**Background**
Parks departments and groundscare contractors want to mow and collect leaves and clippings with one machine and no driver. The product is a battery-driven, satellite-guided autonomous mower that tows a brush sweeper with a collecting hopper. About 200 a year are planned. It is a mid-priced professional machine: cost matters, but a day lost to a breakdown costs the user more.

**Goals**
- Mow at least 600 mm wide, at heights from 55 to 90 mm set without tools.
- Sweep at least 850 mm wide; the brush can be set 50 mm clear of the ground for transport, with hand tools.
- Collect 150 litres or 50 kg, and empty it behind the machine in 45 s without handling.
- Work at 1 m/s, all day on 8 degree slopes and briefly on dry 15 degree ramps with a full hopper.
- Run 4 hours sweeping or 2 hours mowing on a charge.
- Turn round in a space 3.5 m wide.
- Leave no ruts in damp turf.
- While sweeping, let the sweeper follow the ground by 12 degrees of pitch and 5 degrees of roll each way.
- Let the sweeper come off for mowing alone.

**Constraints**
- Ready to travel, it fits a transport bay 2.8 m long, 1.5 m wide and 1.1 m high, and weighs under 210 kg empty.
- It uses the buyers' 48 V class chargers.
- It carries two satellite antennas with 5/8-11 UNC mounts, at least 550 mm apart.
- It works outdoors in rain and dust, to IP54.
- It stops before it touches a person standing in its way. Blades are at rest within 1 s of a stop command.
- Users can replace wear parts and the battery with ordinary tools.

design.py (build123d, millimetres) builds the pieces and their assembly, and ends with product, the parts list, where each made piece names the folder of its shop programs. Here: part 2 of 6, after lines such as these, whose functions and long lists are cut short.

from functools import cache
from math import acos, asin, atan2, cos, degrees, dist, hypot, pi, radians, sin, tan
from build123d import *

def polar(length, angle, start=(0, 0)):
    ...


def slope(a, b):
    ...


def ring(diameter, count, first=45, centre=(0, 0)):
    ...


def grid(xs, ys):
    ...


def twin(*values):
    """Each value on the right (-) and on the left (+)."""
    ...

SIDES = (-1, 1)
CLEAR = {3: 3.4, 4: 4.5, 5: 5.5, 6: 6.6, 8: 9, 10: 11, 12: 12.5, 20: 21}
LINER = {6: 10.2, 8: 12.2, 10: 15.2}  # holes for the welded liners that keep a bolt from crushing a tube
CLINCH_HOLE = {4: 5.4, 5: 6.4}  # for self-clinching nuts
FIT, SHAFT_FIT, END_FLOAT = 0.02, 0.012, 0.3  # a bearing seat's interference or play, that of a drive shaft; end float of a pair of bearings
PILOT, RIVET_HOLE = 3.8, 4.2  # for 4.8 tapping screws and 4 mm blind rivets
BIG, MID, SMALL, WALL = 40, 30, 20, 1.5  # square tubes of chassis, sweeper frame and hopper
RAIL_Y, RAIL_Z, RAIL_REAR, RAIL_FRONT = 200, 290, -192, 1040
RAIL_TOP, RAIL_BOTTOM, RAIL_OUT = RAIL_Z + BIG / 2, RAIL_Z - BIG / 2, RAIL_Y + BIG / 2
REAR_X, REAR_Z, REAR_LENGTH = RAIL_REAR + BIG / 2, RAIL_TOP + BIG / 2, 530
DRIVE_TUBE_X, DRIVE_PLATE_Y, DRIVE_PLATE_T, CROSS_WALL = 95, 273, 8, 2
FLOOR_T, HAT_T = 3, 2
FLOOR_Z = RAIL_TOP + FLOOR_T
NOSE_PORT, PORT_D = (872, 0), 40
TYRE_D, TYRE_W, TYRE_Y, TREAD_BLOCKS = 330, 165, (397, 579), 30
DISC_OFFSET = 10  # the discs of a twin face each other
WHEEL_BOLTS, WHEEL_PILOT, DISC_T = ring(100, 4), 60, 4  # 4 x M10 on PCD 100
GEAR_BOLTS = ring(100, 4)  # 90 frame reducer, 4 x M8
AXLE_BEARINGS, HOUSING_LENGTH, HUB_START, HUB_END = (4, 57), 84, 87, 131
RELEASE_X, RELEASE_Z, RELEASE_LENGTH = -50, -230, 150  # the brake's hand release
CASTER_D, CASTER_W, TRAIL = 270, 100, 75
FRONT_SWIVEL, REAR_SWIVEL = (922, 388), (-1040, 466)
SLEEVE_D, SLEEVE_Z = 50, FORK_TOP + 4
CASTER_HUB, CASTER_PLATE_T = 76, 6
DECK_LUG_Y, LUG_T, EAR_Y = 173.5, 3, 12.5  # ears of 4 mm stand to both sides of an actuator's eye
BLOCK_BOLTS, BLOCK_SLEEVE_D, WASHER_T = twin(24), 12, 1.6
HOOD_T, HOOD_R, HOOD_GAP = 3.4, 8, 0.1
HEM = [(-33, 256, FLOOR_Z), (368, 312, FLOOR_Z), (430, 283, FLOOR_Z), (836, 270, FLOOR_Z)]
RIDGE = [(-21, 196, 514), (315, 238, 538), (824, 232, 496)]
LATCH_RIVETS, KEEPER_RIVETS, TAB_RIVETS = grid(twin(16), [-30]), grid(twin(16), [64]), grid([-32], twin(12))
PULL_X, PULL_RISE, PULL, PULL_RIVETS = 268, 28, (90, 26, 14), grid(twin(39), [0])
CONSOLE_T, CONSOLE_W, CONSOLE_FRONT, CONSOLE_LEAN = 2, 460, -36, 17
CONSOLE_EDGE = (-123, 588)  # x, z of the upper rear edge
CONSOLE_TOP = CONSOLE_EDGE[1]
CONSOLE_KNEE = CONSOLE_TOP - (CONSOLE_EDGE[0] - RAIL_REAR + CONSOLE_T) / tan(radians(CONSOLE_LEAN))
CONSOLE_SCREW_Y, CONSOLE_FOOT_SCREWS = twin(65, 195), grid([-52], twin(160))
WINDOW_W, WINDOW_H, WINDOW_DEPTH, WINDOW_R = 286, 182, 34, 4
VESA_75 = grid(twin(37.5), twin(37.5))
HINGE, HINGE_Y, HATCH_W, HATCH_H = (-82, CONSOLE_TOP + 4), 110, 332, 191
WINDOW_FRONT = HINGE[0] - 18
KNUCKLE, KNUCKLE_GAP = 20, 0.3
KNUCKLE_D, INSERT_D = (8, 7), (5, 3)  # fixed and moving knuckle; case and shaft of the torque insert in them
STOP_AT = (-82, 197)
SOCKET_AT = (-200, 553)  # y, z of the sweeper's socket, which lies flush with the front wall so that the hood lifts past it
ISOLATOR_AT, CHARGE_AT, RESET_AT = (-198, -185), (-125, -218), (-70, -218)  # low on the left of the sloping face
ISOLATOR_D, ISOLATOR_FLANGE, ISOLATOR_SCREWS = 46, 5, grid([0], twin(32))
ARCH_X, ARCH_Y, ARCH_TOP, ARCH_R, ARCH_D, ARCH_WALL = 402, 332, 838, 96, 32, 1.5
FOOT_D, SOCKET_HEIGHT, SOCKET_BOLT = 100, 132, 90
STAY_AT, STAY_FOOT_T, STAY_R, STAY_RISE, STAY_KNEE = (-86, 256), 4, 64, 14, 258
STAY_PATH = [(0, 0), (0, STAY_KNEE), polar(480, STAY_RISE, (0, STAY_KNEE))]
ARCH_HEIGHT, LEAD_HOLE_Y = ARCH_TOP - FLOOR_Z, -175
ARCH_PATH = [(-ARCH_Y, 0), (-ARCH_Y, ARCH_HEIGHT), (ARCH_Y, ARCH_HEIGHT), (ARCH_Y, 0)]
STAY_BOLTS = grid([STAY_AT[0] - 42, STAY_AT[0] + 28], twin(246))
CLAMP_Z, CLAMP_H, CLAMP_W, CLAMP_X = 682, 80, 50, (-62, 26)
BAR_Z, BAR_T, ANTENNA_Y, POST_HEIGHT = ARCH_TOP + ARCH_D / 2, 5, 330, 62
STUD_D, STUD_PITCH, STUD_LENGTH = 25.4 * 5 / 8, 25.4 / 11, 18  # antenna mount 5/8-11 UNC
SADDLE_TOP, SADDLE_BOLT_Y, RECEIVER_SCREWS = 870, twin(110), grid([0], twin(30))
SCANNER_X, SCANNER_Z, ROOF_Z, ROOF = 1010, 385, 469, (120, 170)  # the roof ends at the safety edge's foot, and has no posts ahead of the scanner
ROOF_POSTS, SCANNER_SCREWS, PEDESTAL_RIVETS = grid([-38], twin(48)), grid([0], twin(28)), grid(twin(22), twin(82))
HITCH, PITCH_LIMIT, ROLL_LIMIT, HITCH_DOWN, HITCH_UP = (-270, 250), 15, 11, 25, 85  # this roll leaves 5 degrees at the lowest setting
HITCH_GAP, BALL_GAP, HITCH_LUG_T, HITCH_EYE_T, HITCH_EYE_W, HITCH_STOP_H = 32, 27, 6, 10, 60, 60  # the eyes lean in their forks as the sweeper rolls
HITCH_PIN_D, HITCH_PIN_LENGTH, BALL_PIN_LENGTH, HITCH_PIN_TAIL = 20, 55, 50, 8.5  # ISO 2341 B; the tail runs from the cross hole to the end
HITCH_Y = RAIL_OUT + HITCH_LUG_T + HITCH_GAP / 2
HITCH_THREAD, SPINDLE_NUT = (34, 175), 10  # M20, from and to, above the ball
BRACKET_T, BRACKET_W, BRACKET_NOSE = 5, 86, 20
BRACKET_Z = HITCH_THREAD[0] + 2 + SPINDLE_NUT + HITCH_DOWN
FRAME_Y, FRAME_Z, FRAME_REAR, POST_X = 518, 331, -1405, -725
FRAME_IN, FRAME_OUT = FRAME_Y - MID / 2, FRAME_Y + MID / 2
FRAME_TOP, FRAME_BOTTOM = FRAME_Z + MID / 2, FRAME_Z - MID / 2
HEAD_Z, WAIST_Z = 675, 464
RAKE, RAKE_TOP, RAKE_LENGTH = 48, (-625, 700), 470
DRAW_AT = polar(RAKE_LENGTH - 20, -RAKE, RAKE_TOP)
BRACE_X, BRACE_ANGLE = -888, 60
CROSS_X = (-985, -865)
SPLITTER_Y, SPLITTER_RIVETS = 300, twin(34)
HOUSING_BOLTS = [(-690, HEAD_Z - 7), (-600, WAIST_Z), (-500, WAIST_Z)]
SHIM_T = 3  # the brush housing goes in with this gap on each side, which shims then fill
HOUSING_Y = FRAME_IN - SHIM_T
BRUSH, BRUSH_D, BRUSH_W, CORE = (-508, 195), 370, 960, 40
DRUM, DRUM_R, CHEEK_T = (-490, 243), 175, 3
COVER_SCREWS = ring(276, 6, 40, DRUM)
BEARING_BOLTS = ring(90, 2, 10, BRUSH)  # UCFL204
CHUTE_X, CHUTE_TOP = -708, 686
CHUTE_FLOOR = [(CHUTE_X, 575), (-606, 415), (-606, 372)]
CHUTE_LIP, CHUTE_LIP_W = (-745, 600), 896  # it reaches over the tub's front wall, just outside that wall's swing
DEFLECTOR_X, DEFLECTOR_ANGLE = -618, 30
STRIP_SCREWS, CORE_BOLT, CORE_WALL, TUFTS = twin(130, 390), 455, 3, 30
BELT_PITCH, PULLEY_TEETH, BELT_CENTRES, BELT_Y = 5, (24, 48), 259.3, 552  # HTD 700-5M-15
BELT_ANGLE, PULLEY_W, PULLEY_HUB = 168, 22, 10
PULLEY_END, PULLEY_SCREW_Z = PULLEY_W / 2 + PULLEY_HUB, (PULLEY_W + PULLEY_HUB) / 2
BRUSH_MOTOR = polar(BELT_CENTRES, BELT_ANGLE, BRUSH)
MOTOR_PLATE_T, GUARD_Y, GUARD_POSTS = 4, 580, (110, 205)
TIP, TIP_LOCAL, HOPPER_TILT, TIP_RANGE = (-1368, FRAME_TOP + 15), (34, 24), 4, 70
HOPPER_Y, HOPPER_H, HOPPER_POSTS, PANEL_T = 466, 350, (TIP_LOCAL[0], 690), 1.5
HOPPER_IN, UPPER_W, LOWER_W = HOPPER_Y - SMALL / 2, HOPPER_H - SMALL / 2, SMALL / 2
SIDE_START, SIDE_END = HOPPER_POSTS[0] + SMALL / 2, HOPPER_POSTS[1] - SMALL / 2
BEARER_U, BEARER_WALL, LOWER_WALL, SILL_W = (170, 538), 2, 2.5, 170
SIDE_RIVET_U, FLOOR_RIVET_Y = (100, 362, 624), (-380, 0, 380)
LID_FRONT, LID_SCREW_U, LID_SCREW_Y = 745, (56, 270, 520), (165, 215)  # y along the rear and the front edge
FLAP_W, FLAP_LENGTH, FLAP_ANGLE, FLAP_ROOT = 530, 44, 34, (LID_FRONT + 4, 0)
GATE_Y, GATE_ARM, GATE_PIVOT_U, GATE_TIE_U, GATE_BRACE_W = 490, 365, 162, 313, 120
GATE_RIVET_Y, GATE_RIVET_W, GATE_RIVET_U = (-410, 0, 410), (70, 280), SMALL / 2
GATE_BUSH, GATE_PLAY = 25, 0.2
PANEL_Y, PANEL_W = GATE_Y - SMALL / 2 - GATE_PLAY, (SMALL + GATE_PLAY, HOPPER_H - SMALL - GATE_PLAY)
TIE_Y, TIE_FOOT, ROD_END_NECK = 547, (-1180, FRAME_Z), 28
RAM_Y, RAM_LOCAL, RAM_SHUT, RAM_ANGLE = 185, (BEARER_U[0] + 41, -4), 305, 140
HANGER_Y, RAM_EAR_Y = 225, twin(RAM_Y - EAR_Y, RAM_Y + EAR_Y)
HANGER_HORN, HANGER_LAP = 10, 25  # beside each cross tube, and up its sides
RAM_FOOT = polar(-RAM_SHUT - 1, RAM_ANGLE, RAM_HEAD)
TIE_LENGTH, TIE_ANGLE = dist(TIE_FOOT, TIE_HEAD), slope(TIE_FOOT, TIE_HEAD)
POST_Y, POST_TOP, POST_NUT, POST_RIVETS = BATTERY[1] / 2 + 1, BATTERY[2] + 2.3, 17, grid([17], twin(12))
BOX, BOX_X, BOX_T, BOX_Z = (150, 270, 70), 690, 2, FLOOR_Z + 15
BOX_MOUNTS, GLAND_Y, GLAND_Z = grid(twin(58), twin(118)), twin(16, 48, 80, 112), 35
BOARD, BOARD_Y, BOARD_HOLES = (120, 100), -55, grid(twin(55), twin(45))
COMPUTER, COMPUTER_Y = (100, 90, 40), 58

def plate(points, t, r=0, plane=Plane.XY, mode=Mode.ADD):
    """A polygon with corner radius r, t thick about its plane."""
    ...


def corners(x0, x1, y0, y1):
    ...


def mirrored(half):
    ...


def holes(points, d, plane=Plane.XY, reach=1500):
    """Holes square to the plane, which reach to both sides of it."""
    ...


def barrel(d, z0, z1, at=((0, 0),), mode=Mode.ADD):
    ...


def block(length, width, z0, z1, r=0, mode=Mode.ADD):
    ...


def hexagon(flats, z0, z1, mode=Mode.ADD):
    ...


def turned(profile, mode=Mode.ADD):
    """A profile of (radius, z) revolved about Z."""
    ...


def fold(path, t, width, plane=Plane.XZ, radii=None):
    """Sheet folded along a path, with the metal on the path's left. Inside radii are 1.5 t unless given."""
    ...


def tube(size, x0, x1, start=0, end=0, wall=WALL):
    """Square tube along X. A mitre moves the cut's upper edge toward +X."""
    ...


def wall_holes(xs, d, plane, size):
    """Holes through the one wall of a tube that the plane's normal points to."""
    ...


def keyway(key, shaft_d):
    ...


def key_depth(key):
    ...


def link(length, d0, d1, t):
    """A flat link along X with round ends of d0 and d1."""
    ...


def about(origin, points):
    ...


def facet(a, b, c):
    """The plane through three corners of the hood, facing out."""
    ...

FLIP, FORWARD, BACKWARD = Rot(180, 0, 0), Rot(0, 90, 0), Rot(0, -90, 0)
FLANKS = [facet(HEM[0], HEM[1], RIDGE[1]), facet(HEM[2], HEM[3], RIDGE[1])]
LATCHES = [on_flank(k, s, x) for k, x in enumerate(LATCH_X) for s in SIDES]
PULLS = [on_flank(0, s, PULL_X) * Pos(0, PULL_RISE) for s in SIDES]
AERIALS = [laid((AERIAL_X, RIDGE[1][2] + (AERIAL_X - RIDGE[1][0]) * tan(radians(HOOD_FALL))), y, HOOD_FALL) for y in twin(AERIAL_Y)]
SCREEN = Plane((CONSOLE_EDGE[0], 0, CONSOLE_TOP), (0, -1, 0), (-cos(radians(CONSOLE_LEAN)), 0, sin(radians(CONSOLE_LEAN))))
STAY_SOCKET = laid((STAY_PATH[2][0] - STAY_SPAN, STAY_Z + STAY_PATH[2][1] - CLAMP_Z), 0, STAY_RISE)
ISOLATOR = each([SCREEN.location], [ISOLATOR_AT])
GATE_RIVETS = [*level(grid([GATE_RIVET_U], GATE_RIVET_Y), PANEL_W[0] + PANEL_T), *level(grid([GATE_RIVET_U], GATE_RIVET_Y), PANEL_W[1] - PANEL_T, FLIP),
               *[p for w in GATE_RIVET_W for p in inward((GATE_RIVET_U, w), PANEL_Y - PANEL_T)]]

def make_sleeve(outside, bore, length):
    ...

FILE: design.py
# ---------------------------------------------------------------- hood, console, arch


def hood_body(inset):
    """The hood as a solid, inset from its outside: flared cheeks behind, a narrower nose ahead."""
    rear_top, front_top, tail, nose = (facet(a, b, (a[0], 0, a[2])) for a, b in (RIDGE[:2], RIDGE[1:], (HEM[0], RIDGE[0]), (HEM[3], RIDGE[2])))
    step = facet(HEM[1], HEM[2], Vector(RIDGE[1]) + (Vector(RIDGE[2]) - Vector(RIDGE[1])) * 0.04)
    with BuildPart() as body:
        for start, planes in ((-100, (FLANKS[0], step)), (RIDGE[1][0], FLANKS[1:])):
            with BuildPart():
                plate(corners(start, 900, -400, 400), 300, 0, Plane.XY.offset(FLOOR_Z + 130))
                for plane in (*planes, rear_top, front_top, tail, nose):
                    split(bisect_by=plane.offset(-inset), keep=Keep.BOTTOM)
                for plane in planes:
                    o, n = plane.origin, plane.z_dir
                    split(bisect_by=Plane((o.X, -o.Y, o.Z), z_dir=(n.X, -n.Y, n.Z)).offset(-inset), keep=Keep.BOTTOM)
        fillet([e for e in body.edges() if e.center().Z > FLOOR_Z], HOOD_R - inset)
    return body.part


def make_hood():
    with BuildPart() as hood:
        add(hood_body(0))
        add(hood_body(HOOD_T), mode=Mode.SUBTRACT)
        split(bisect_by=Plane.XY.offset(FLOOR_Z + HOOD_GAP))
        for place in LATCHES:
            holes(KEEPER_RIVETS, RIVET_HOLE, Plane(place), 10)
        for place in PULLS:
            holes(PULL_RIVETS, RIVET_HOLE, Plane(place), 10)
        for place in AERIALS:
            holes([(0, 0)], CLEAR[12], Plane(place), 10)
    return hood.part


def make_console():
    back = RAIL_REAR - CONSOLE_T
    with BuildPart() as console:
        fold([(CONSOLE_FRONT, 510), (CONSOLE_FRONT, CONSOLE_TOP), CONSOLE_EDGE, (back, CONSOLE_KNEE), (back, RAIL_TOP + 2)], CONSOLE_T, CONSOLE_W)
        plate(corners(*twin(WINDOW_W / 2), -WINDOW_H, -10), 10, WINDOW_R, SCREEN, Mode.SUBTRACT)
        plate(corners(CONSOLE_EDGE[0] - 20, WINDOW_FRONT, *twin(WINDOW_W / 2)), 60, WINDOW_R, Plane.XY.offset(CONSOLE_TOP), Mode.SUBTRACT)
        holes([STOP_AT], 22.3)  # 22 mm panel hole, IEC 60947-5
        holes([SOCKET_AT], 22.3, Plane.YZ.offset(CONSOLE_FRONT), 5)
        holes([RESET_AT, CHARGE_AT], 22.3, SCREEN, 5)
        holes([ISOLATOR_AT], ISOLATOR_D + 1, SCREEN, 5)
        holes(ISOLATOR_SCREWS, CLINCH_HOLE[4], Plane(ISOLATOR[0]), 5)
        holes(grid(CONSOLE_SCREW_Y, [REAR_Z]), CLEAR[5], Plane.YZ)
    return console.part


@cache
def make_console_side():
    back, step = RAIL_REAR - CONSOLE_T, (REAR_X + BIG / 2 + 2, REAR_Z + BIG / 2 + 1)
    with BuildPart() as side:
        plate([(CONSOLE_FRONT, FLOOR_Z), (CONSOLE_FRONT, CONSOLE_TOP), CONSOLE_EDGE, (back, CONSOLE_KNEE), (back, step[1]), step, (step[0], FLOOR_Z)], CONSOLE_T, 3)
    return side.part


def make_console_foot():
    with BuildPart() as foot:
        block(24, CONSOLE_W, 0, FLOOR_T)
        holes([(0, y) for _, y in CONSOLE_FOOT_SCREWS], CLINCH_HOLE[5])
    return foot.part


def make_screen_tray():
    half, rim = WINDOW_W / 2 + 1, WINDOW_DEPTH - CONSOLE_T
    with BuildPart() as tray:
        fold([(half, rim), (half, 0), (-half, 0), (-half, rim)], CONSOLE_T, 172)
        holes(VESA_75, CLEAR[4])
        holes([(0, -60)], 24)
    return tray.part


def make_hatch():
    # Shut, it lies 3 off the sloping face, on two rubber feet.
    knee = (HINGE[0] - CONSOLE_EDGE[0] + 5 / cos(radians(CONSOLE_LEAN)) - 5 * tan(radians(CONSOLE_LEAN)), -1)
    top = polar(HATCH_H, 90 - CONSOLE_LEAN, knee)
    with BuildPart() as hatch:
        fold([(3.5, -1), knee, top, polar(18, -CONSOLE_LEAN, top)], CONSOLE_T, HATCH_W)
        for s in SIDES:  # room for the fixed knuckles
            plate(corners(0, 6, s * (HINGE_Y + 1), s * (HINGE_Y - KNUCKLE - 2)), 10, mode=Mode.SUBTRACT)
    return hatch.part


def make_fixed_knuckle():
    return make_sleeve(KNUCKLE_D[0], INSERT_D[0], KNUCKLE)


def make_moving_knuckle():
    return make_sleeve(KNUCKLE_D[1], INSERT_D[1], KNUCKLE)


def bent_tube(points, r, plane):
    with BuildLine(plane) as path:
        FilletPolyline(*points, radius=r)
    with BuildSketch(Plane(plane.from_local_coords(points[0]))) as section:
        Circle(ARCH_D / 2)
        Circle(ARCH_D / 2 - ARCH_WALL, mode=Mode.SUBTRACT)
    sweep(section.sketch, path.line)


def make_arch():
    with BuildPart() as arch:
        bent_tube(ARCH_PATH, ARCH_R, Plane.YZ)
        holes(grid(twin(ARCH_Y), [SOCKET_BOLT]), CLEAR[8], Plane.YZ)
        holes(grid(SADDLE_BOLT_Y, [ARCH_HEIGHT]), CLEAR[6], Plane.YZ)
        holes([(LEAD_HOLE_Y, ARCH_HEIGHT)], 14, Plane.YZ.offset(ARCH_D / 2), 10)  # the receiver's lead
    return arch.part


@cache
def make_stay():
    with BuildPart() as stay:
        bent_tube(STAY_PATH, STAY_R, Plane.XZ)
    return stay.part


@cache
def make_stay_foot():
    with BuildPart() as foot:
        plate(corners(-56, 50, -22, 22), STAY_FOOT_T, 6)
        holes(about(STAY_AT, STAY_BOLTS[1::2]), CLEAR[8])
        holes([(0, 0)], 6)  # vent
    return foot.part


CLAMP_SCREWS = [Pos(ARCH_D / 2 + 10, 0, z) * FORWARD for z in twin(22)] + [STAY_SOCKET * Pos(-18, 0, ARCH_D / 2 + 10)]


@cache
def make_stay_block():
    with BuildPart() as clamp:
        plate(corners(*CLAMP_X, *twin(CLAMP_W / 2)), CLAMP_H, 3)
        holes([(0, 0)], ARCH_D + 0.5)
        holes([(0, 0)], ARCH_D + 0.5, Plane(STAY_SOCKET * Pos(-30, 0, 0) * FORWARD), 31)
        for place in CLAMP_SCREWS:
            holes([(0, 0)], 8, Plane(place), 14)  # tapped M8
    return clamp.part


def make_antenna_bar():
    with BuildPart() as bar:
        block(30, 2 * ANTENNA_Y + 70, 0, BAR_T, 8)
        holes(grid([0], twin(ANTENNA_Y)), 12.2)
    return bar.part


@cache
def make_antenna_post():
    top, r, end = POST_HEIGHT, STUD_D / 2, POST_HEIGHT + STUD_LENGTH
    with BuildPart() as post:
        turned([(0, -4), (5.5, -4), (6, -3.5), (6, 0), (14, 0), (14, top - 1), (13, top), (6, top), (6, top + 5), (r, top + 5), (r, end - 2), (r - 2, end), (0, end)])
    return post.part


def make_receiver_saddle():
    with BuildPart() as saddle:  # from channel 40 x 70 x 3.5
        plate([(-20, -70), (-16.5, -70), (-16.5, -3.5), (16.5, -3.5), (16.5, -70), (20, -70), (20, 0), (-20, 0)], 260, 0, Plane.XZ)
        holes(grid(SADDLE_BOLT_Y, [ARCH_TOP - SADDLE_TOP]), CLEAR[6], Plane.YZ)
        holes(RECEIVER_SCREWS, CLEAR[6])
    return saddle.part


def hat(half, height, foot, width):
    """A hat section across Y; half and height are inside sizes."""
    fold([(-half - foot, 0), (-half, 0), (-half, height), (half, height), (half, 0), (half + foot, 0)], HAT_T, width, Plane.YZ)


def make_scanner_pedestal():
    with BuildPart() as pedestal:
        hat(66, SCANNER_Z - FLOOR_Z - 2, 26, 96)
        holes(ROOF_POSTS + SCANNER_SCREWS, CLEAR[5])
        holes(PEDESTAL_RIVETS, RIVET_HOLE)
    return pedestal.part


def make_scanner_roof():
    with BuildPart() as roof:
        block(*ROOF, 0, 3, 30)
        holes(ROOF_POSTS, CLEAR[5])
    return roof.part


def make_roof_post():
    return make_tapped_rod(14, ROOF_Z - SCANNER_Z, 5, 12)


# ---------------------------------------------------------------- electrics


@cache
def make_battery_post():
    with BuildPart() as post:
        fold([(27, POST_TOP), (0, POST_TOP), (0, 0), (27, 0)], FLOOR_T, 44)
        holes(POST_RIVETS, RIVET_HOLE, reach=10)
        holes([(POST_NUT, 0)], CLINCH_HOLE[5], Plane.XY.offset(POST_TOP), 10)
    return post.part


@cache
def make_battery_strap():
    with BuildPart() as strap:  # presses on the battery through two rubber feet
        block(30, 2 * (POST_Y + POST_NUT + 10), 0, FLOOR_T, 4)
        holes(grid([0], twin(POST_Y + POST_NUT)), CLEAR[5])
    return strap.part


@cache
def make_battery_stop():
    with BuildPart() as stop:
        fold([(0, 30), (0, 0), (24, 0)], FLOOR_T, 160)
        holes(grid([15], twin(60)), RIVET_HOLE)
    return stop.part


# The lid's screws lie beyond the welded ends, outside the sealed room.
BOX_LENGTH, LID_HALF, BOX_LID_SCREWS = BOX[1] + 40, BOX[0] / 2 + 0.3, grid(twin(BOX[1] / 2 + 10), [BOX[2] - 14])
COMPUTER_SCREWS = grid(twin(COMPUTER[0] / 2 - 6), [COMPUTER_Y])


def make_control_box():
    x, h = BOX[0] / 2, BOX[2]
    with BuildPart() as box:
        fold([(-x, h), (-x, 0), (x, 0), (x, h)], BOX_T, BOX_LENGTH, Plane.XZ, [BOX_T] * 2)
        holes(BOX_MOUNTS, CLEAR[4])
        holes(about((0, -BOARD_Y), BOARD_HOLES), 4.2)  # clinch standoffs
        holes(COMPUTER_SCREWS, CLINCH_HOLE[4])
        holes(grid(GLAND_Y, [GLAND_Z]), 16.3, Plane.YZ.offset(-x), 5)
        holes(BOX_LID_SCREWS, PILOT, Plane.YZ)
    return box.part


@cache
def make_box_end():
    with BuildPart() as end:
        plate(corners(*twin(BOX[0] / 2 - BOX_T), BOX_T, BOX[2]), BOX_T)
        fillet(end.edges().filter_by(Axis.Z).group_by(Axis.Y)[0], BOX_T)
    return end.part


def make_box_lid():
    x, h = LID_HALF, BOX[2] + 2
    with BuildPart() as lid:
        fold([(-x, h - 26), (-x, h), (x, h), (x, h - 26)], BOX_T, BOX_LENGTH, Plane.XZ, [BOX_T] * 2)
        holes(BOX_LID_SCREWS, CLEAR[5], Plane.YZ)
    return lid.part


def make_box_gasket():
    with BuildPart() as gasket:  # the box's rim squeezes it by a third
        block(BOX[0], BOX[1] + 8, -3, 0, 3)
        block(BOX[0] - 20, BOX[1] - 20, -3, 0, 3, Mode.SUBTRACT)
    return gasket.part


def make_control_board():
    with BuildPart() as board:
        block(*BOARD, 0, 1.6)
        holes(BOARD_HOLES, 3.2)
    return board.part


# ---------------------------------------------------------------- sweeper frame


def under_rake(z):
    """x of the raked tube's lower face at height z."""
    return RAKE_TOP[0] + (RAKE_TOP[1] - z) / tan(radians(RAKE)) - MID / 2 / sin(radians(RAKE))


@cache
def make_frame_rail():
    with BuildPart() as rail:
        tube(MID, 0, POST_X - MID / 2 - FRAME_REAR)
        holes([(TIP[0] + dx - FRAME_REAR, 0) for dx in BLOCK_BOLTS], LINER[6])
        holes([(TIE_FOOT[0] - FRAME_REAR, 0)], LINER[10], Plane.XZ)
    return rail.part


@cache
def make_frame_post():
    with BuildPart() as post:
        tube(MID, 0, HEAD_Z - MID / 2 - FRAME_BOTTOM)
    return post.part


@cache
def make_frame_head():
    with BuildPart() as head:
        tube(MID, -MID / 2, under_rake(HEAD_Z) - POST_X, 0, RAKE - 90)
        holes(about((POST_X, HEAD_Z), HOUSING_BOLTS[:1]), LINER[6], Plane.XZ)
    return head.part


@cache
def make_frame_waist():
    with BuildPart() as waist:
        tube(MID, MID / 2, under_rake(WAIST_Z) - POST_X, 0, RAKE - 90)
        holes(about((POST_X, WAIST_Z), HOUSING_BOLTS[1:]), LINER[6], Plane.XZ)
        wall_holes([WAIST_CLIP_X - POST_X], RIVET_HOLE, Plane.XY, -MID)
    return waist.part


@cache
def make_frame_rake():
    with BuildPart() as rake:
        tube(MID, 0, RAKE_LENGTH)
    return rake.part


@cache
def make_frame_brace():
    with BuildPart() as brace:
        tube(MID, 0, (POST_X - MID / 2 - BRACE_X) / cos(radians(BRACE_ANGLE)), BRACE_ANGLE - 90, BRACE_ANGLE)
    return brace.part


@cache
def make_frame_cross():
    with BuildPart() as cross:
        tube(MID, *twin(FRAME_IN))
    return cross.part


def make_rest_tube():
    with BuildPart() as cross:
        tube(MID, *twin(FRAME_IN))
        holes(grid(twin(HOPPER_Y), [0]), LINER[6])
        wall_holes([SPLITTER_Y + dy for dy in SPLITTER_RIVETS], RIVET_HOLE, Plane.XZ, MID)
    return cross.part


@cache
def make_caster_plate():
    with BuildPart() as pad:
        plate([(-70, FRAME_OUT - REAR_SWIVEL[1]), (-70, 20), (-25, -45), (70, -80), (70, FRAME_OUT - REAR_SWIVEL[1])], CASTER_PLATE_T, 6)
        holes([(0, 0)], SLEEVE_D + 0.2)
    return pad.part


def draw_corners(size):
    """Front, upper, rear and lower corner of a square about the draw tube, from the coupling's centre."""
    return about(HITCH, ring(size * 2**0.5, 4, 45 - RAKE, DRAW_AT))


@cache
def make_hitch_eye():
    half, roll = HITCH_EYE_W / 2, radians(ROLL_LIMIT)
    top, bottom = (HITCH_Y + HITCH_EYE_T / 2) * tan(roll) + HITCH_PIN_D / 2 / cos(roll), -HITCH_UP - 28
    with BuildPart() as eye:  # encloses the draw tube; the top of its slot ends the roll range
        plate([*draw_corners(MID + 20)[1:], (-half, half), (-half, bottom - 18), (half, bottom - 18), (half, top + 18)], HITCH_EYE_T, 6)
        plate(draw_corners(MID + 0.4), 2 * HITCH_EYE_T, 2, mode=Mode.SUBTRACT)
        with BuildSketch():
            with Locations((0, (top + bottom) / 2)):
                SlotOverall(top - bottom, HITCH_PIN_D + 1, rotation=90)
        extrude(amount=HITCH_EYE_T, both=True, mode=Mode.SUBTRACT)
    return eye.part


def make_hitch_bracket():
    half, heel = BRACKET_W / 2, draw_corners(MID)[3]
    front, rear, high = polar(24, 90 - RAKE, heel), polar(24, 180 - RAKE, heel), heel[1] + MID
    with BuildPart() as bracket:  # its legs cradle the draw tube, and the height nuts clamp its back
        fold([(-half, high), (-half, BRACKET_Z), (half, BRACKET_Z), (half, high)], BRACKET_T, 240, Plane.YZ)
        plate([(BRACKET_NOSE, BRACKET_Z), (BRACKET_NOSE, BRACKET_Z + 24), front, heel, rear, polar(10, 270 - RAKE, rear), (heel[0] - 3, BRACKET_Z + 13), (heel[0] - 3, BRACKET_Z)], 2 * BRACKET_W, 0, Plane.XZ, Mode.INTERSECT)
        holes([(0, 0)], CLEAR[20])
    return bracket.part


@cache
def make_ram_hanger():
    rise, rear, half, notch = FRAME_BOTTOM - RAM_FOOT[1], CROSS_X[0] - CROSS_X[1], MID / 2 + HANGER_HORN, (MID + 0.4) / 2
    with BuildPart() as hanger:  # cradles both cross tubes, and is welded to three walls of each
        plate([(-22, -22), (22, -22), (half, rise - HANGER_HORN), (half, rise + HANGER_LAP), (rear - half, rise + HANGER_LAP), (rear - half, rise - HANGER_HORN)], LUG_T, 4)
        for x in (rear, 0):
            plate(corners(x - notch, x + notch, rise, rise + MID), 2 * LUG_T, 2, mode=Mode.SUBTRACT)
        holes([(-30, rise - 55)], 60)
    return hanger.part


def make_anchor_tube():
    with BuildPart() as anchor:
        tube(MID, *twin(HANGER_Y))
    return anchor.part


@cache
def make_ram_ear():
    with BuildPart() as ear:
        plate([(0, -10), (CROSS_X[1] - MID / 2 - RAM_FOOT[0], -15), (CROSS_X[1] - MID / 2 - RAM_FOOT[0], 15), (0, 10)], 4)
        Cylinder(10, 4)
        holes([(0, 0)], 6.3)
    return ear.part


def make_motor_plate():
    with BuildPart() as mount:  # slots tension the belt
        plate([(-48, -45), (66, -45), (66, 10), (20, 60), (20, FRAME_TOP - 4 - BRUSH_MOTOR[1]), (-48, FRAME_TOP - 4 - BRUSH_MOTOR[1])], MOTOR_PLATE_T, 6)
        with BuildSketch():
            SlotCenterToCenter(6, 41, rotation=BELT_ANGLE)
            with Locations(*ring(76, 4, 45 + BELT_ANGLE)):
                SlotCenterToCenter(6, CLEAR[6], rotation=BELT_ANGLE)
        extrude(amount=5, both=True, mode=Mode.SUBTRACT)
        holes([polar(GUARD_POSTS[1] - BELT_CENTRES, BELT_ANGLE)], CLEAR[5])
    return mount.part


# ---------------------------------------------------------------- brush and its housing, about the brush's axis


def brush_holes():
    holes([(0, 0)], 38)
    holes(about(BRUSH, BEARING_BOLTS), CLEAR[10])
    holes(about(BRUSH, COVER_SCREWS), CLEAR[6])


def hood_line(inset):
    """The brush hood's front corner and upper corner, inset from the cheek's edge."""
    r = DRUM_R - inset
    knee = (DRUM[0] + r, DRUM[1] + r * tan(radians(45 - RAKE / 2)))
    return [knee, (knee[0] - (CHUTE_TOP - inset - knee[1]) / tan(radians(RAKE)), CHUTE_TOP - inset)]


def make_cheek(left):
    knee, brow = hood_line(0)
    points = [(knee[0], 125), knee, brow, (CHUTE_X, CHUTE_TOP), (CHUTE_X, 568), (-594, 390), (-664, 290), (-664, 84), (-483, 84)]
    radii = [25, DRUM_R, 10, 3, 10, 60, 150, 140, 100]
    with BuildPart() as cheek:
        with BuildSketch() as shape:
            Polygon(*about(BRUSH, points), align=None)
            for point, r in zip(about(BRUSH, points), radii):
                fillet(shape.vertices().sort_by_distance((*point, 0))[0], r)
        extrude(amount=CHEEK_T / 2, both=True)
        brush_holes()
        holes(about(BRUSH, HOUSING_BOLTS), CLEAR[6])
        if left:
            holes([polar(GUARD_POSTS[0], BELT_ANGLE)], CLEAR[5])
    return cheek.part


def make_right_cheek():
    return make_cheek(False)


def make_left_cheek():
    return make_cheek(True)


@cache
def make_drum_cover():
    with BuildPart() as cover:
        barrel(296, *twin(CHEEK_T / 2), about(BRUSH, [DRUM]))
        brush_holes()
        holes([polar(GUARD_POSTS[0], BELT_ANGLE)], CLEAR[5])
    return cover.part


HOOD_FRONT, HOUSING_W = hood_line(2)[0][0], 2 * (HOUSING_Y - CHEEK_T)
SKIRT_Z, SKIRT_HEM, SKIRT_HALF, SKIRT_SCREW_Y = 175, 25, HOUSING_Y - 6, twin(150, 450)
CLIP_RIVETS, WAIST_CLIP_X, CLIP_EYE = grid((-380, 0, 380), [222]), -550, (14, 7.5)
CLIPS = [Pos(HOOD_FRONT, y, z) * Plane.YZ.location for y, z in CLIP_RIVETS] + [Pos(WAIST_CLIP_X, FRAME_Y, WAIST_Z - MID / 2) * Rot(0, 180, 0)]
SKIRT = [Pos(HOOD_FRONT, 0, SKIRT_Z) * FORWARD]


def make_brush_hood():
    with BuildPart() as hood:
        fold(about(BRUSH, [(HOOD_FRONT, SKIRT_Z - 12), *hood_line(2), (CHUTE_X, CHUTE_TOP - 2)]), PANEL_T, HOUSING_W, radii=[170, 6])
        holes(about((0, BRUSH[1]), grid(SKIRT_SCREW_Y, [SKIRT_Z])), CLINCH_HOLE[5], Plane.YZ)
        holes(about((0, BRUSH[1]), CLIP_RIVETS), RIVET_HOLE, Plane.YZ)
    return hood.part


def make_chute_floor():
    crest = polar(-6, slope(*CHUTE_FLOOR[:2]), CHUTE_FLOOR[0])
    with BuildPart() as chute:
        fold(about(BRUSH, CHUTE_FLOOR), PANEL_T, HOUSING_W)
        fold(about(BRUSH, [CHUTE_LIP, crest, CHUTE_FLOOR[0]]), PANEL_T, CHUTE_LIP_W)
    return chute.part


@cache
def make_chute_deflector():
    fall, (_, brow) = radians(slope(*CHUTE_FLOOR[:2])), hood_line(2 + PANEL_T + 0.6)
    skew, stretch = PANEL_T / 2 * sin(radians(DEFLECTOR_ANGLE)), 1 / cos(radians(DEFLECTOR_ANGLE))
    floor = [(x, CHUTE_FLOOR[0][1] + (x - skew - CHUTE_X) * tan(fall) + PANEL_T / cos(fall)) for x in (CHUTE_X, DEFLECTOR_X)]
    roof = [(DEFLECTOR_X, brow[1] - (DEFLECTOR_X - brow[0]) * tan(radians(RAKE))), brow, (CHUTE_X, brow[1])]
    with BuildPart() as deflector:  # narrows the chute to the hopper's mouth
        plate([((x - DEFLECTOR_X) * stretch, z) for x, z in floor + roof], PANEL_T, 2)
    return deflector.part


@cache
def make_housing_shim():
    with BuildPart() as shim:  # drops over its bolt; cut in 1 to 5 thick and picked to suit the gap
        block(26, 26, 0, SHIM_T, 3)
        plate(corners(*twin(3.5), -20, 3.5), 20, 3, mode=Mode.SUBTRACT)
    return shim.part


def make_ground_skirt():
    with BuildPart() as skirt:  # hangs into the turf between its cut-back ends
        plate(mirrored([(-10, SKIRT_HALF), (85, SKIRT_HALF), (SKIRT_Z - SKIRT_HEM, SKIRT_HALF - 65)]), 3, 3)
        holes(grid([0], SKIRT_SCREW_Y), CLEAR[5])
    return skirt.part


def make_skirt_strip():
    with BuildPart() as strip:
        plate(corners(-10, 12, *twin(SKIRT_HALF)), PANEL_T, 3)
        holes(grid([0], SKIRT_SCREW_Y), CLEAR[5])
    return strip.part


def make_brush_core():
    with BuildPart() as core:
        tube(CORE, *twin(BRUSH_W / 2), wall=CORE_WALL)
        wall_holes(twin(CORE_BOLT), 8.2, Plane.XY, CORE)
        for plane in (Plane.XY, Plane.XZ):
            holes(grid(STRIP_SCREWS, [0]), PILOT, plane)
    return core.part


PULLEY_KEY = (6, 6, 18, BELT_Y - CORE_BOLT)


def make_brush_stub(end, key=None):
    with BuildPart() as stub:  # 20 h7 for the UCFL204
        turned([(0, -20), (16, -20), (16.9, -19), (16.9, 25), (12, 30), (10, 30), (10, end - 1), (9, end), (0, end)])
        holes([(0, 0)], 8, Plane.YZ.offset(-CORE / 2), 28)  # tapped M8
        if key:
            keyway(key, 20)
    return stub.part


def make_idle_stub():
    return make_brush_stub(HOUSING_Y + 38 - CORE_BOLT)


def make_drive_stub():
    return make_brush_stub(BELT_Y + PULLEY_END + 1 - CORE_BOLT, PULLEY_KEY)


GUARD_T, GUARD_DEPTH, GUARD_TRIM, GUARD_BACK_Y = 1.8, 41, 8, FRAME_OUT + MOTOR_PLATE_T  # drawn from 3 mm sheet


def guard_body(inset):
    with BuildPart() as body:
        with BuildSketch(Plane.XY.offset(-GUARD_DEPTH - GUARD_TRIM)):
            with Locations((BELT_CENTRES / 2, 0)):
                SlotCenterToCenter(BELT_CENTRES, 2 * (53 - inset))
        extrude(amount=GUARD_DEPTH + GUARD_TRIM - inset, taper=3)
        fillet(body.edges().group_by(Axis.Z)[-1], 7 - inset)
    return body.part


def make_belt_guard():
    with BuildPart() as guard:
        add(guard_body(0))
        add(guard_body(GUARD_T), mode=Mode.SUBTRACT)
        split(bisect_by=Plane.XY.offset(-GUARD_DEPTH))
        holes(grid(GUARD_POSTS, [0]), CLEAR[5])
    return guard.part


def make_guard_back():
    with BuildPart() as back:  # shuts the guard's inner side against fingers
        link(BELT_CENTRES, 106, 106, PANEL_T)
        holes([(0, 0)], 32)
        holes([(BELT_CENTRES, 0)], 26)
        holes(ring(76, 4, 45, (BELT_CENTRES, 0)), 18)
        holes(grid(GUARD_POSTS, [0]), CLEAR[5])
    return back.part


def make_guard_spacer():
    return make_sleeve(10, 6, GUARD_BACK_Y - HOUSING_Y)


def make_guard_post():
    return make_tapped_rod(10, GUARD_Y - GUARD_T - GUARD_BACK_Y - PANEL_T, 5, 14)


# ---------------------------------------------------------------- hopper and gate


@cache
def make_rear_post():
    with BuildPart() as post:
        tube(SMALL, 0, HOPPER_H)
        holes([(TIP_LOCAL[1], 0)], 12.1, Plane.XZ)
    return post.part


@cache
def make_front_post():
    with BuildPart() as post:
        tube(SMALL, 0, HOPPER_H)
    return post.part


@cache
def make_lower_tube():
    with BuildPart() as lower:
        tube(SMALL, SIDE_START, SIDE_END, wall=LOWER_WALL)
    return lower.part


def make_upper_tube(s):
    with BuildPart() as upper:
        tube(SMALL, SIDE_START, SIDE_END)
        wall_holes(LID_SCREW_U, PILOT, Plane.XY, SMALL)
        wall_holes(SIDE_RIVET_U, RIVET_HOLE, Plane.XZ, s * SMALL)
        holes([(GATE_PIVOT_U, 0)], LINER[8], Plane.XZ)
    return upper.part


def make_right_upper_tube():
    return make_upper_tube(-1)


def make_left_upper_tube():
    return make_upper_tube(1)


@cache
def make_floor_bearer():
    with BuildPart() as bearer:
        tube(SMALL, *twin(HOPPER_IN))
        wall_holes(FLOOR_RIVET_Y, RIVET_HOLE, Plane.XY, SMALL)
    return bearer.part


def make_ram_bearer():
    with BuildPart() as bearer:  # stouter, as the actuators push on it
        tube(MID, *twin(HOPPER_IN), wall=BEARER_WALL)
    return bearer.part


@cache
def make_hopper_sill():
    with BuildPart() as sill:
        tube(SMALL, *twin(HOPPER_IN))
    return sill.part


@cache
def make_lid_bearer():
    with BuildPart() as bearer:
        tube(SMALL, *twin(HOPPER_IN))
        wall_holes(twin(*LID_SCREW_Y), PILOT, Plane.XY, SMALL)
    return bearer.part


@cache
def make_tip_stub():
    shoulder = FRAME_IN - 1 - HOPPER_Y
    with BuildPart() as stub:
        turned([(0, -10), (5.5, -10), (6, -9.5), (6, 10), (9.5, 10), (9.5, shoulder), (8, shoulder), (8, shoulder + 31), (7, shoulder + 32), (0, shoulder + 32)])
    return stub.part


@cache
def make_ram_lug():
    face, middle = BEARER_U[0] + MID / 2 - RAM_LOCAL[0], SMALL - MID / 2 - RAM_LOCAL[1]
    with BuildPart() as lug:  # on the ram bearer's front
        plate([(face, middle - 11), (-3, -9.5), (3, 9.5), (face, middle + 11)], 4)
        Cylinder(10, 4)
        holes([(0, 0)], 6.3)
    return lug.part


def make_hopper_tub():
    rear, front, top = SIDE_START + 1, SIDE_END - 1, HOPPER_H - 1
    with BuildPart() as tub:
        fold([(-HOPPER_IN, top), (-HOPPER_IN, SMALL), (HOPPER_IN, SMALL), (HOPPER_IN, top)], PANEL_T, front - 5 - rear, Plane.YZ.offset((front - 5 + rear) / 2))
        fold([(rear, SMALL), (front, SMALL), (front, SILL_W)], PANEL_T, 2 * HOPPER_IN - 10)
        holes(grid(BEARER_U[1:], FLOOR_RIVET_Y), RIVET_HOLE)
        holes(grid(SIDE_RIVET_U, [UPPER_W]), RIVET_HOLE, Plane.XZ)
        holes([(GATE_PIVOT_U, UPPER_W)], CLEAR[8], Plane.XZ)
    return tub.part


def make_hopper_lid():
    rear, narrow, wide = HOPPER_POSTS[0] - 8, HOPPER_Y + 11, GATE_Y + 9
    with BuildPart() as lid:
        fold([(rear, 0), FLAP_ROOT, polar(FLAP_LENGTH, FLAP_ANGLE, FLAP_ROOT)], PANEL_T, FLAP_W)
        plate(mirrored([(rear, narrow), (GATE_ARM + 8, narrow), (GATE_ARM + 30, wide), (LID_FRONT, wide)]), PANEL_T, 4, Plane.XY.offset(PANEL_T / 2))
        holes(LID_SCREWS, CLEAR[5])
    return lid.part


LID_SCREWS = grid(LID_SCREW_U, twin(HOPPER_Y)) + [(u, s * y) for u, y in zip(HOPPER_POSTS, LID_SCREW_Y) for s in SIDES]


@cache
def make_gate_post():
    with BuildPart() as post:
        tube(SMALL, 0, HOPPER_H - SMALL)
        wall_holes(GATE_RIVET_W, RIVET_HOLE, Plane.XZ, SMALL)
    return post.part


@cache
def make_gate_arm():
    with BuildPart() as arm:
        tube(SMALL, 0, GATE_ARM)
        holes([(GATE_PIVOT_U, 0)], 12.2, Plane.XZ)
    return arm.part


@cache
def make_gate_bush():
    with BuildPart() as bush:  # the bolt clamps it to the hopper, and the gate swings on it
        turned([(4.1, 0), (9, 0), (9, 3), (6, 3), (6, GATE_BUSH - 0.4), (5.6, GATE_BUSH), (4.1, GATE_BUSH)])
    return bush.part


@cache
def make_gate_brace():
    with BuildPart() as brace:
        tube(SMALL, 0, (HOPPER_H - SMALL - GATE_BRACE_W) * 2**0.5, 45, -45)
    return brace.part


@cache
def make_gate_cross():
    with BuildPart() as cross:
        tube(SMALL, *twin(GATE_Y - SMALL / 2))
        wall_holes(GATE_RIVET_Y, RIVET_HOLE, Plane.XY, SMALL)
    return cross.part


def make_gate_panel():
    (low, high), front = PANEL_W, SMALL + PANEL_T
    with BuildPart() as panel:  # a tray, riveted into the gate's frame
        fold([(2, low), (front, low), (front, high), (2, high)], PANEL_T, 2 * PANEL_Y - 12)
        fold([(2, -PANEL_Y), (front, -PANEL_Y), (front, PANEL_Y), (2, PANEL_Y)], PANEL_T, high - low - 12, Plane.XY.offset(HOPPER_H / 2))
        for place in GATE_RIVETS:
            holes([(0, 0)], RIVET_HOLE, Plane(place), 5)
    return panel.part


def make_gate_boss():
    return make_sleeve(18, 10, TIE_Y - 7 - GATE_Y - SMALL / 2)  # tapped M10


def make_tie_spacer():
    return make_sleeve(16, 11, TIE_Y - 7 - FRAME_OUT)


@cache
def make_tapped_rod(d, length, thread, depth):
    with BuildPart() as rod:
        barrel(d, 0, length)
        barrel(thread, 0, depth, mode=Mode.SUBTRACT)
        barrel(thread, length - depth, length, mode=Mode.SUBTRACT)
    return rod.part


def make_tie_rod():
    return make_tapped_rod(16, TIE_LENGTH - 2 * ROD_END_NECK, 10, 32)


# ---------------------------------------------------------------- standard parts

HEX_FLATS = {4: 7, 5: 8, 6: 10, 8: 13, 10: 16, 12: 18}


@cache
def make_cap_screw(d, length):
    """ISO 4762"""
    head, key = {3: (5.5, 2.5), 4: (7, 3), 5: (8.5, 4), 6: (10, 5), 8: (13, 6), 10: (16, 8)}[d]
    with BuildPart() as screw:
        turned([(0, -length), (d / 2, -length), (d / 2, 0), (head / 2, 0), (head / 2, 0.9 * d), (0.45 * head, d), (0, d)])
        hexagon(key, 0.45 * d, d, Mode.SUBTRACT)
    return screw.part


@cache
def make_button_screw(d, length):
    """ISO 7380"""
    head, key = {4: (7.6, 2.5), 5: (9.5, 3), 6: (10.5, 4), 8: (14, 5)}[d]
    with BuildPart() as screw:
        turned([(0, -length), (d / 2, -length), (d / 2, 0), (head / 2, 0), (head / 2, 0.1 * d), (0.4 * head, 0.33 * d), (0.25 * head, 0.55 * d), (0, 0.55 * d)])
        hexagon(key, 0.2 * d, d, Mode.SUBTRACT)
    return screw.part


@cache
def make_hex_bolt(d, length):
    """ISO 4017"""
    with BuildPart() as bolt:
        barrel(d, -length, 0)
        hexagon(HEX_FLATS[d], 0, {10: 6.4, 12: 7.5}[d])
    return bolt.part

@cache
def make_set_screw(d, length):
    """ISO 4026"""
    with BuildPart() as screw:
        barrel(d, -length, 0)
        hexagon(d / 2, -3, 0, Mode.SUBTRACT)
    return screw.part


@cache
def make_tapping_screw():
    with BuildPart() as screw:
        turned([(0, -13), (0.5, -13), (2.4, -9.2), (2.4, 0), (4.55, 0), (4.55, 2.3), (3, 4), (0, 4)])
        block(4.5, 1, 2, 4, mode=Mode.SUBTRACT)
        block(1, 4.5, 2, 4, mode=Mode.SUBTRACT)
    return screw.part


@cache
def make_shoulder_screw(d, length):
    """ISO 7379: the shoulder stands on z = 0."""
    thread, tail, head, height = {6: (5, 9.5, 10, 4.5), 10: (8, 13, 16, 7), 12: (10, 16, 18, 9)}[d]
    with BuildPart() as screw:
        barrel(thread, -tail, 0)
        barrel(d, 0, length)
        barrel(head, length, length + height)
        hexagon(d / 2, length + 3, length + height, Mode.SUBTRACT)
    return screw.part


@cache
def make_lock_nut(d):
    """ISO 7040"""
    flats, top = {5: (4.7, 6.2), 6: (5.2, 7), 8: (6.8, 9.2), 10: (8.4, 11.4), 12: (10.8, 14.4)}[d]
    with BuildPart() as nut:
        hexagon(HEX_FLATS[d], 0, flats)
        barrel(0.9 * HEX_FLATS[d], flats, top)
        holes([(0, 0)], d)
    return nut.part


@cache
def make_thin_nut(d, flats, height):
    with BuildPart() as nut:
        hexagon(flats, 0, height)
        holes([(0, 0)], d)
    return nut.part


@cache
def make_blind_rivet(grip):
    with BuildPart() as rivet:
        turned([(1.2, -grip - 4), (2.1, -grip - 4), (2.9, -grip - 1.6), (2.9, -grip), (2, -grip), (2, 0), (4.2, 0), (4.2, 0.6), (1.2, 1.7)])
    return rivet.part


BEARINGS = {6205: (25, 33.6, 52, 15), 6004: (20, 27, 42, 12), 6201: (12, 18.4, 32, 10)}  # bore, inner ring, outside, width


def bearing_ring(seat, race, width, track):
    r, low, high = race / 2, (width - track) / 2, (width + track) / 2
    with BuildPart() as part:
        turned([(seat / 2, 0), (r, 0), (r, low), (r + 3, low), (r + 3, high), (r, high), (r, width), (seat / 2, width)])
    return part.part


@cache
def make_inner_ring(number):
    bore, rim, _, width = BEARINGS[number]
    return bearing_ring(bore, rim, width, 5)


@cache
def make_outer_ring(number):
    _, rim, outside, width = BEARINGS[number]
    return bearing_ring(outside, rim + 0.1, width, 5.1)


@cache
def make_key(key):
    """DIN 6885 A"""
    width, height, length, middle = key
    with BuildPart() as feather:
        with BuildSketch(Plane.YZ.offset(-key_depth(key))):
            with Locations((0, middle)):
                SlotOverall(length, width, rotation=90)
        extrude(amount=height)
    return feather.part


@cache
def make_clinch_nut(d):
    with BuildPart() as nut:
        barrel({4: 7.9, 5: 8.7}[d], 0, 2)
        barrel(CLINCH_HOLE[d], -0.9, 0)
        holes([(0, 0)], d)
    return nut.part


@cache
def make_hood_guide():
    with BuildPart() as guide:
        turned([(2.1, 0), (10, 0), (6.5, 12), (5.5, 12), (5.5, 3), (2.1, 3)])
    return guide.part


@cache
def make_cable_clip():
    with BuildPart() as clip:
        plate(corners(-6, 6, -6, CLIP_EYE[0]), 1.5, 0, Plane.XY.offset(0.75))
        with Locations((0, *CLIP_EYE)):
            Cylinder(7.4, 12, rotation=(0, 90, 0))
            Cylinder(5.95, 12, rotation=(0, 90, 0), mode=Mode.SUBTRACT)
        holes([(0, 0)], RIVET_HOLE)
    return clip.part


@cache
def make_grommet():
    r = PORT_D / 2
    with BuildPart() as grommet:
        turned([(r - 4, -2), (r + 3, -2), (r + 3, 0), (r, 0), (r, FLOOR_T), (r + 3, FLOOR_T), (r + 3, FLOOR_T + 2), (r - 4, FLOOR_T + 2)])
    return grommet.part


@cache
def make_tube_plug(outside, bore):
    with BuildPart() as plug:  # two barbs grip the bore
        turned([(0, 0), (bore / 2 - 2, 0), (bore / 2 - 2, -10), (bore / 2 - 0.5, -10), (bore / 2 + 0.5, -6), (bore / 2, -6), (bore / 2 + 0.5, -3), (bore / 2, -3), (bore / 2, 0), (outside / 2, 0), (outside / 2 - 2, 3), (0, 4)])
    return plug.part


@cache
def make_square_plug(size):
    bore = size - 2 * WALL
    with BuildPart() as plug:  # three ribs grip the tube
        block(size, size, 0, 3, 2 * WALL)
        fillet(plug.edges().group_by(Axis.Z)[-1], 1.2)
        block(bore - 2, bore - 2, -12, 0, 1)
        for z in (-10, -7, -4):
            block(bore + 2 * FIT, bore + 2 * FIT, z, z + 1, WALL)
        block(bore - 5, bore - 5, -12, 0, mode=Mode.SUBTRACT)
    return plug.part


@cache
def make_hitch_pin(length):
    """ISO 2341 B"""
    r, end = (HITCH_PIN_D - 0.06) / 2, -length
    with BuildPart() as pin:
        turned([(0, end), (r - 1.6, end), (r, end + 4), (r, 0), (15, 0), (15, 3), (13, 5), (0, 5)])
        holes([(0, end + HITCH_PIN_TAIL)], 5, Plane.YZ)
    return pin.part


@cache
def make_hitch_clip():
    """DIN 11024: the straight leg lies in the pin's hole, the other springs over the pin."""
    wrap, loop, knee, r = 100, 9.5, 8, HITCH_PIN_D / 2 + 1.95
    x, z = polar(r + knee, 90 - wrap / 2)
    lean = degrees(asin((z - loop) / (loop + knee)))
    with BuildPart() as clip:
        with BuildLine() as wire:
            last = Line((-26, 0), (x + (loop + knee) * cos(radians(lean)), 0))
            for radius, angle in ((loop, 270 - lean), (knee, lean - 90 - wrap / 2), (r, wrap), (knee, -90)):
                last = JernArc(last @ 1, last % 1, radius, angle)
        with BuildSketch(Plane.YZ.offset(-26)):
            Circle(2)
        sweep(path=wire.line)
    return clip.part


@cache
def make_buffer():
    with BuildPart() as buffer:
        turned([(3, 0), (15, 0), (13, 22), (6, 26), (0, 26), (0, 12), (3, 12)])
    return buffer.part


@cache
def make_box_mount():
    with BuildPart() as mount:
        barrel(15, 0, 15)
        barrel(4, -6, 0)
        barrel(4, 9, 15, mode=Mode.SUBTRACT)
    return mount.part


@cache
def make_rubber_foot():
    with BuildPart() as foot:
        barrel(10, -3, 0)
    return foot.part


@cache
def make_gland():
    with BuildPart() as gland:
        barrel(16, -8, 7)
        hexagon(19, 0, 3.5)
        turned([(0, 5.5), (10.6, 5.5), (10.6, 19), (7.6, 25), (0, 25)])
        holes([(0, 0)], 10)
    return gland.part


@cache
def make_rod_end_eye():
    with BuildPart() as eye:
        Cylinder(14, 10.5, rotation=(90, 0, 0))
        barrel(10, -48, -12)
        Sphere(9.55, mode=Mode.SUBTRACT)
    return eye.part


@cache
def make_rod_end_ball():
    with BuildPart() as ball:
        Sphere(9.5, rotation=(90, 0, 0))
        Box(30, 14, 30, mode=Mode.INTERSECT)
        holes([(0, 0)], 10.04, Plane.XZ)
    return ball.part


def make_hitch_rod_end():
    """Its head and ball are those of ISO 12240-4 K, size 20."""
    start, end = HITCH_THREAD
    with BuildPart() as body:
        Cylinder(23, 18, rotation=(90, 0, 0))
        turned([(0, 20), (8.8, 20), (10, start), (10, end - 2), (8, end), (0, end)])
        Sphere(17.5, mode=Mode.SUBTRACT)
    return body.part


def make_hitch_ball():
    with BuildPart() as ball:
        Sphere(17.45, rotation=(90, 0, 0))
        Box(40, 25, 40, mode=Mode.INTERSECT)
        holes([(0, 0)], HITCH_PIN_D, Plane.XZ)
    return ball.part


@cache
def make_flange_bearing_housing():
    """UCFL204, with the insert's outer ring"""
    with BuildPart() as housing:
        plate([(-63, -4), (0, -33), (63, -4), (63, 4), (0, 33), (-63, 4)], 12, 0, Plane.XY.offset(6))
        fillet(housing.edges().filter_by(Axis.Z).filter_by(lambda e: abs(e.center().X) < 1), 30)
        barrel(113, 0, 12, mode=Mode.INTERSECT)
        turned([(0, 12), (28, 12), (27, 25.5), (22, 25.5), (22, 23), (0, 23)])
        with Locations((0, 30, 19)):
            Cylinder(3, 14, rotation=(90, 0, 0))  # grease nipple
        holes([(0, 0)], 28.3)
        holes(grid(twin(45), [0]), 12)
    return housing.part


INSERT_Z, GRUB_Z, GRUB_ANGLES = 2.3, 28.5, (-90, 30)
GRUBS = [Rot(0, 0, angle) * Pos(16, 0, GRUB_Z) * FORWARD for angle in GRUB_ANGLES]


@cache
def make_flange_bearing_insert():
    with BuildPart() as insert:
        turned(corners(10, 14.1, INSERT_Z, INSERT_Z + 31))
        for place in GRUBS:
            holes([(0, 0)], 6, Plane(place), 8)
    return insert.part


# ---------------------------------------------------------------- bought units


def tyre_section(r, half, seat, bead, crown):
    """Half-width bead at radius seat, bulging to half, with a tread that falls by crown to its shoulders."""
    waist, shoulder = (seat + r) / 2, half * 0.84
    with BuildSketch(Plane.XZ) as section:
        with BuildLine():
            Polyline((seat + 14, bead), (seat, bead), (seat, -bead), (seat + 14, -bead))
            for s in SIDES:
                ThreePointArc((seat + 14, s * bead), (waist, s * half), (r - crown, s * shoulder))
            ThreePointArc((r - crown, -shoulder), (r, 0), (r - crown, shoulder))
        make_face()
        fillet(section.vertices().group_by(Axis.X)[-1], 16)
    return section.sketch


@cache
def make_drive_tyre():
    r, step = TYRE_D / 2, 360 / TREAD_BLOCKS
    with BuildPart() as tyre:
        revolve(tyre_section(r - 5, TYRE_W / 2, 77, 70, 14), Axis.Z)
        turned([(70, -62), (125, -66), (143, -45), (150, 0), (143, 45), (125, 66), (70, 62)], Mode.SUBTRACT)
        rows = [(-66, 15, -42), (-45, 6.4, -15), (-22.5, 1.8, -7), (0, 0.4, 0), (22.5, 1.8, 7), (45, 6.4, 15), (66, 15, 42)]
        with Locations(*[Rot(0, 0, (k + row % 2 / 2) * step) * Pos(r - drop, 0, z) * Rot(0, -lean, 0) * Pos(-5, 0, 0) for row, (z, drop, lean) in enumerate(rows, 1) for k in range(TREAD_BLOCKS)]):
            Box(10, 24, 16)
    return tyre.part


def rim_barrel(seat, bead, well):
    """A pressed rim of 2 mm, with lips, bead seats and a drop centre."""
    outer = [(seat + 14, bead), (seat, bead), (seat, bead * 0.6), (well, bead * 0.45)]
    inner = [(well - 2, bead * 0.45 + 1), (seat - 2, bead * 0.6 + 1), (seat - 2, bead), (seat + 2, bead + 3), (seat + 11, bead + 5), (seat + 14, bead + 4)]
    turned(outer + [(r, -z) for r, z in outer[::-1] + inner[::-1]] + inner)


@cache
def make_drive_rim():
    with BuildPart() as rim:
        rim_barrel(77, 70, 68)
        barrel(134, DISC_OFFSET - DISC_T / 2, DISC_OFFSET + DISC_T / 2)
        holes([(0, 0)], WHEEL_PILOT + 0.2)
        holes(WHEEL_BOLTS, CLEAR[10])
    return rim.part


@cache
def make_caster_tyre():
    r = CASTER_D / 2
    with BuildPart() as tyre:
        revolve(tyre_section(r, CASTER_W / 2, 64, 40, 16), Axis.Z)
        for z, drop in ((8, 3.5), (24, 8)):
            for s in SIDES:
                turned(corners(r - drop, r + 1, s * z - 1.5, s * z + 1.5), Mode.SUBTRACT)  # ribbed tread
        turned([(60, -33), (100, -41), (120, -22), (125, 0), (120, 22), (100, 41), (60, 33)], Mode.SUBTRACT)
    return tyre.part


@cache
def make_caster_rim():
    half, seat, shoulder = CASTER_HUB / 2, (32 - FIT) / 2, (CASTER_HUB - END_FLOAT) / 2 - 10
    with BuildPart() as rim:
        rim_barrel(64, 40, 58)
        turned(mirrored([(13, shoulder), (seat, shoulder), (seat, half), (20, half), (20, 22), (34, 12), (57, 12)]))
        with Locations(*ring(88, 4)):
            Cylinder(6, 36)  # bolts between the two halves
    return rim.part


@cache
def make_gear_case():
    with BuildPart() as case:
        block(90, 90, -DRIVE_PLATE_T, -25, 6)
        barrel(88, -25, -100)
        block(80, 80, -100, -115, 8)
        barrel(51.96, -DRIVE_PLATE_T, AXLE_BEARINGS[0])
        chamfer(case.edges().group_by(Axis.Z)[-1], 0.8)
        turned([(0, -115), (8, -115), (8, -100), (35, -100), (35, -45), (17.6, -45), (17.6, 0), (22, 0), (22, 4), (0, 4)], Mode.SUBTRACT)
        barrel(8, -25, 0, GEAR_BOLTS, Mode.SUBTRACT)
    return case.part


@cache
def make_gear_output():
    with BuildPart() as carrier:
        turned([(7.2, -99.9), (34, -99.9), (34, -45.1), (17.5, -45.1), (17.5, 0), (11, 0), (10.02, -1), (10.02, -40), (0, -40), (0, -75), (7.2, -75)])
        plate(corners(0, 12.8, -3, 3), 80, mode=Mode.SUBTRACT)
    return carrier.part


@cache
def make_drive_stator():
    with BuildPart() as stator:
        block(80, 80, -115, -205, 14)
        barrel(41, -125, -195, mode=Mode.SUBTRACT)
        holes([(0, 0)], 14.1)
    return stator.part


@cache
def make_drive_rotor():
    with BuildPart() as rotor:
        barrel(14, -78, -255)
        barrel(40, -127, -193)
        barrel(58, -212, -218)  # brake disc
    return rotor.part


@cache
def make_drive_brake():
    with BuildPart() as brake:
        turned([(7.5, -205), (38, -205), (38, -245), (7.5, -245), (7.5, -218.2), (30, -218.2), (30, -211.8), (7.5, -211.8)])
        plate(corners(RELEASE_X, -36, -8, 8), 16, 0, Plane.XY.offset(RELEASE_Z))  # the release cam
        holes([(0, RELEASE_Z)], 8, Plane.YZ.offset(RELEASE_X), 14)
    return brake.part


@cache
def make_brake_lever():
    with BuildPart() as lever:
        barrel(8, -11, 0)
        barrel(10, 0, RELEASE_LENGTH)
        with Locations((0, 0, RELEASE_LENGTH)):
            Sphere(12.5)
    return lever.part


@cache
def make_drive_encoder():
    with BuildPart() as encoder:
        turned([(8, -245), (30, -245), (30, -266), (27, -269), (0, -269), (0, -257), (8, -257)])
    return encoder.part
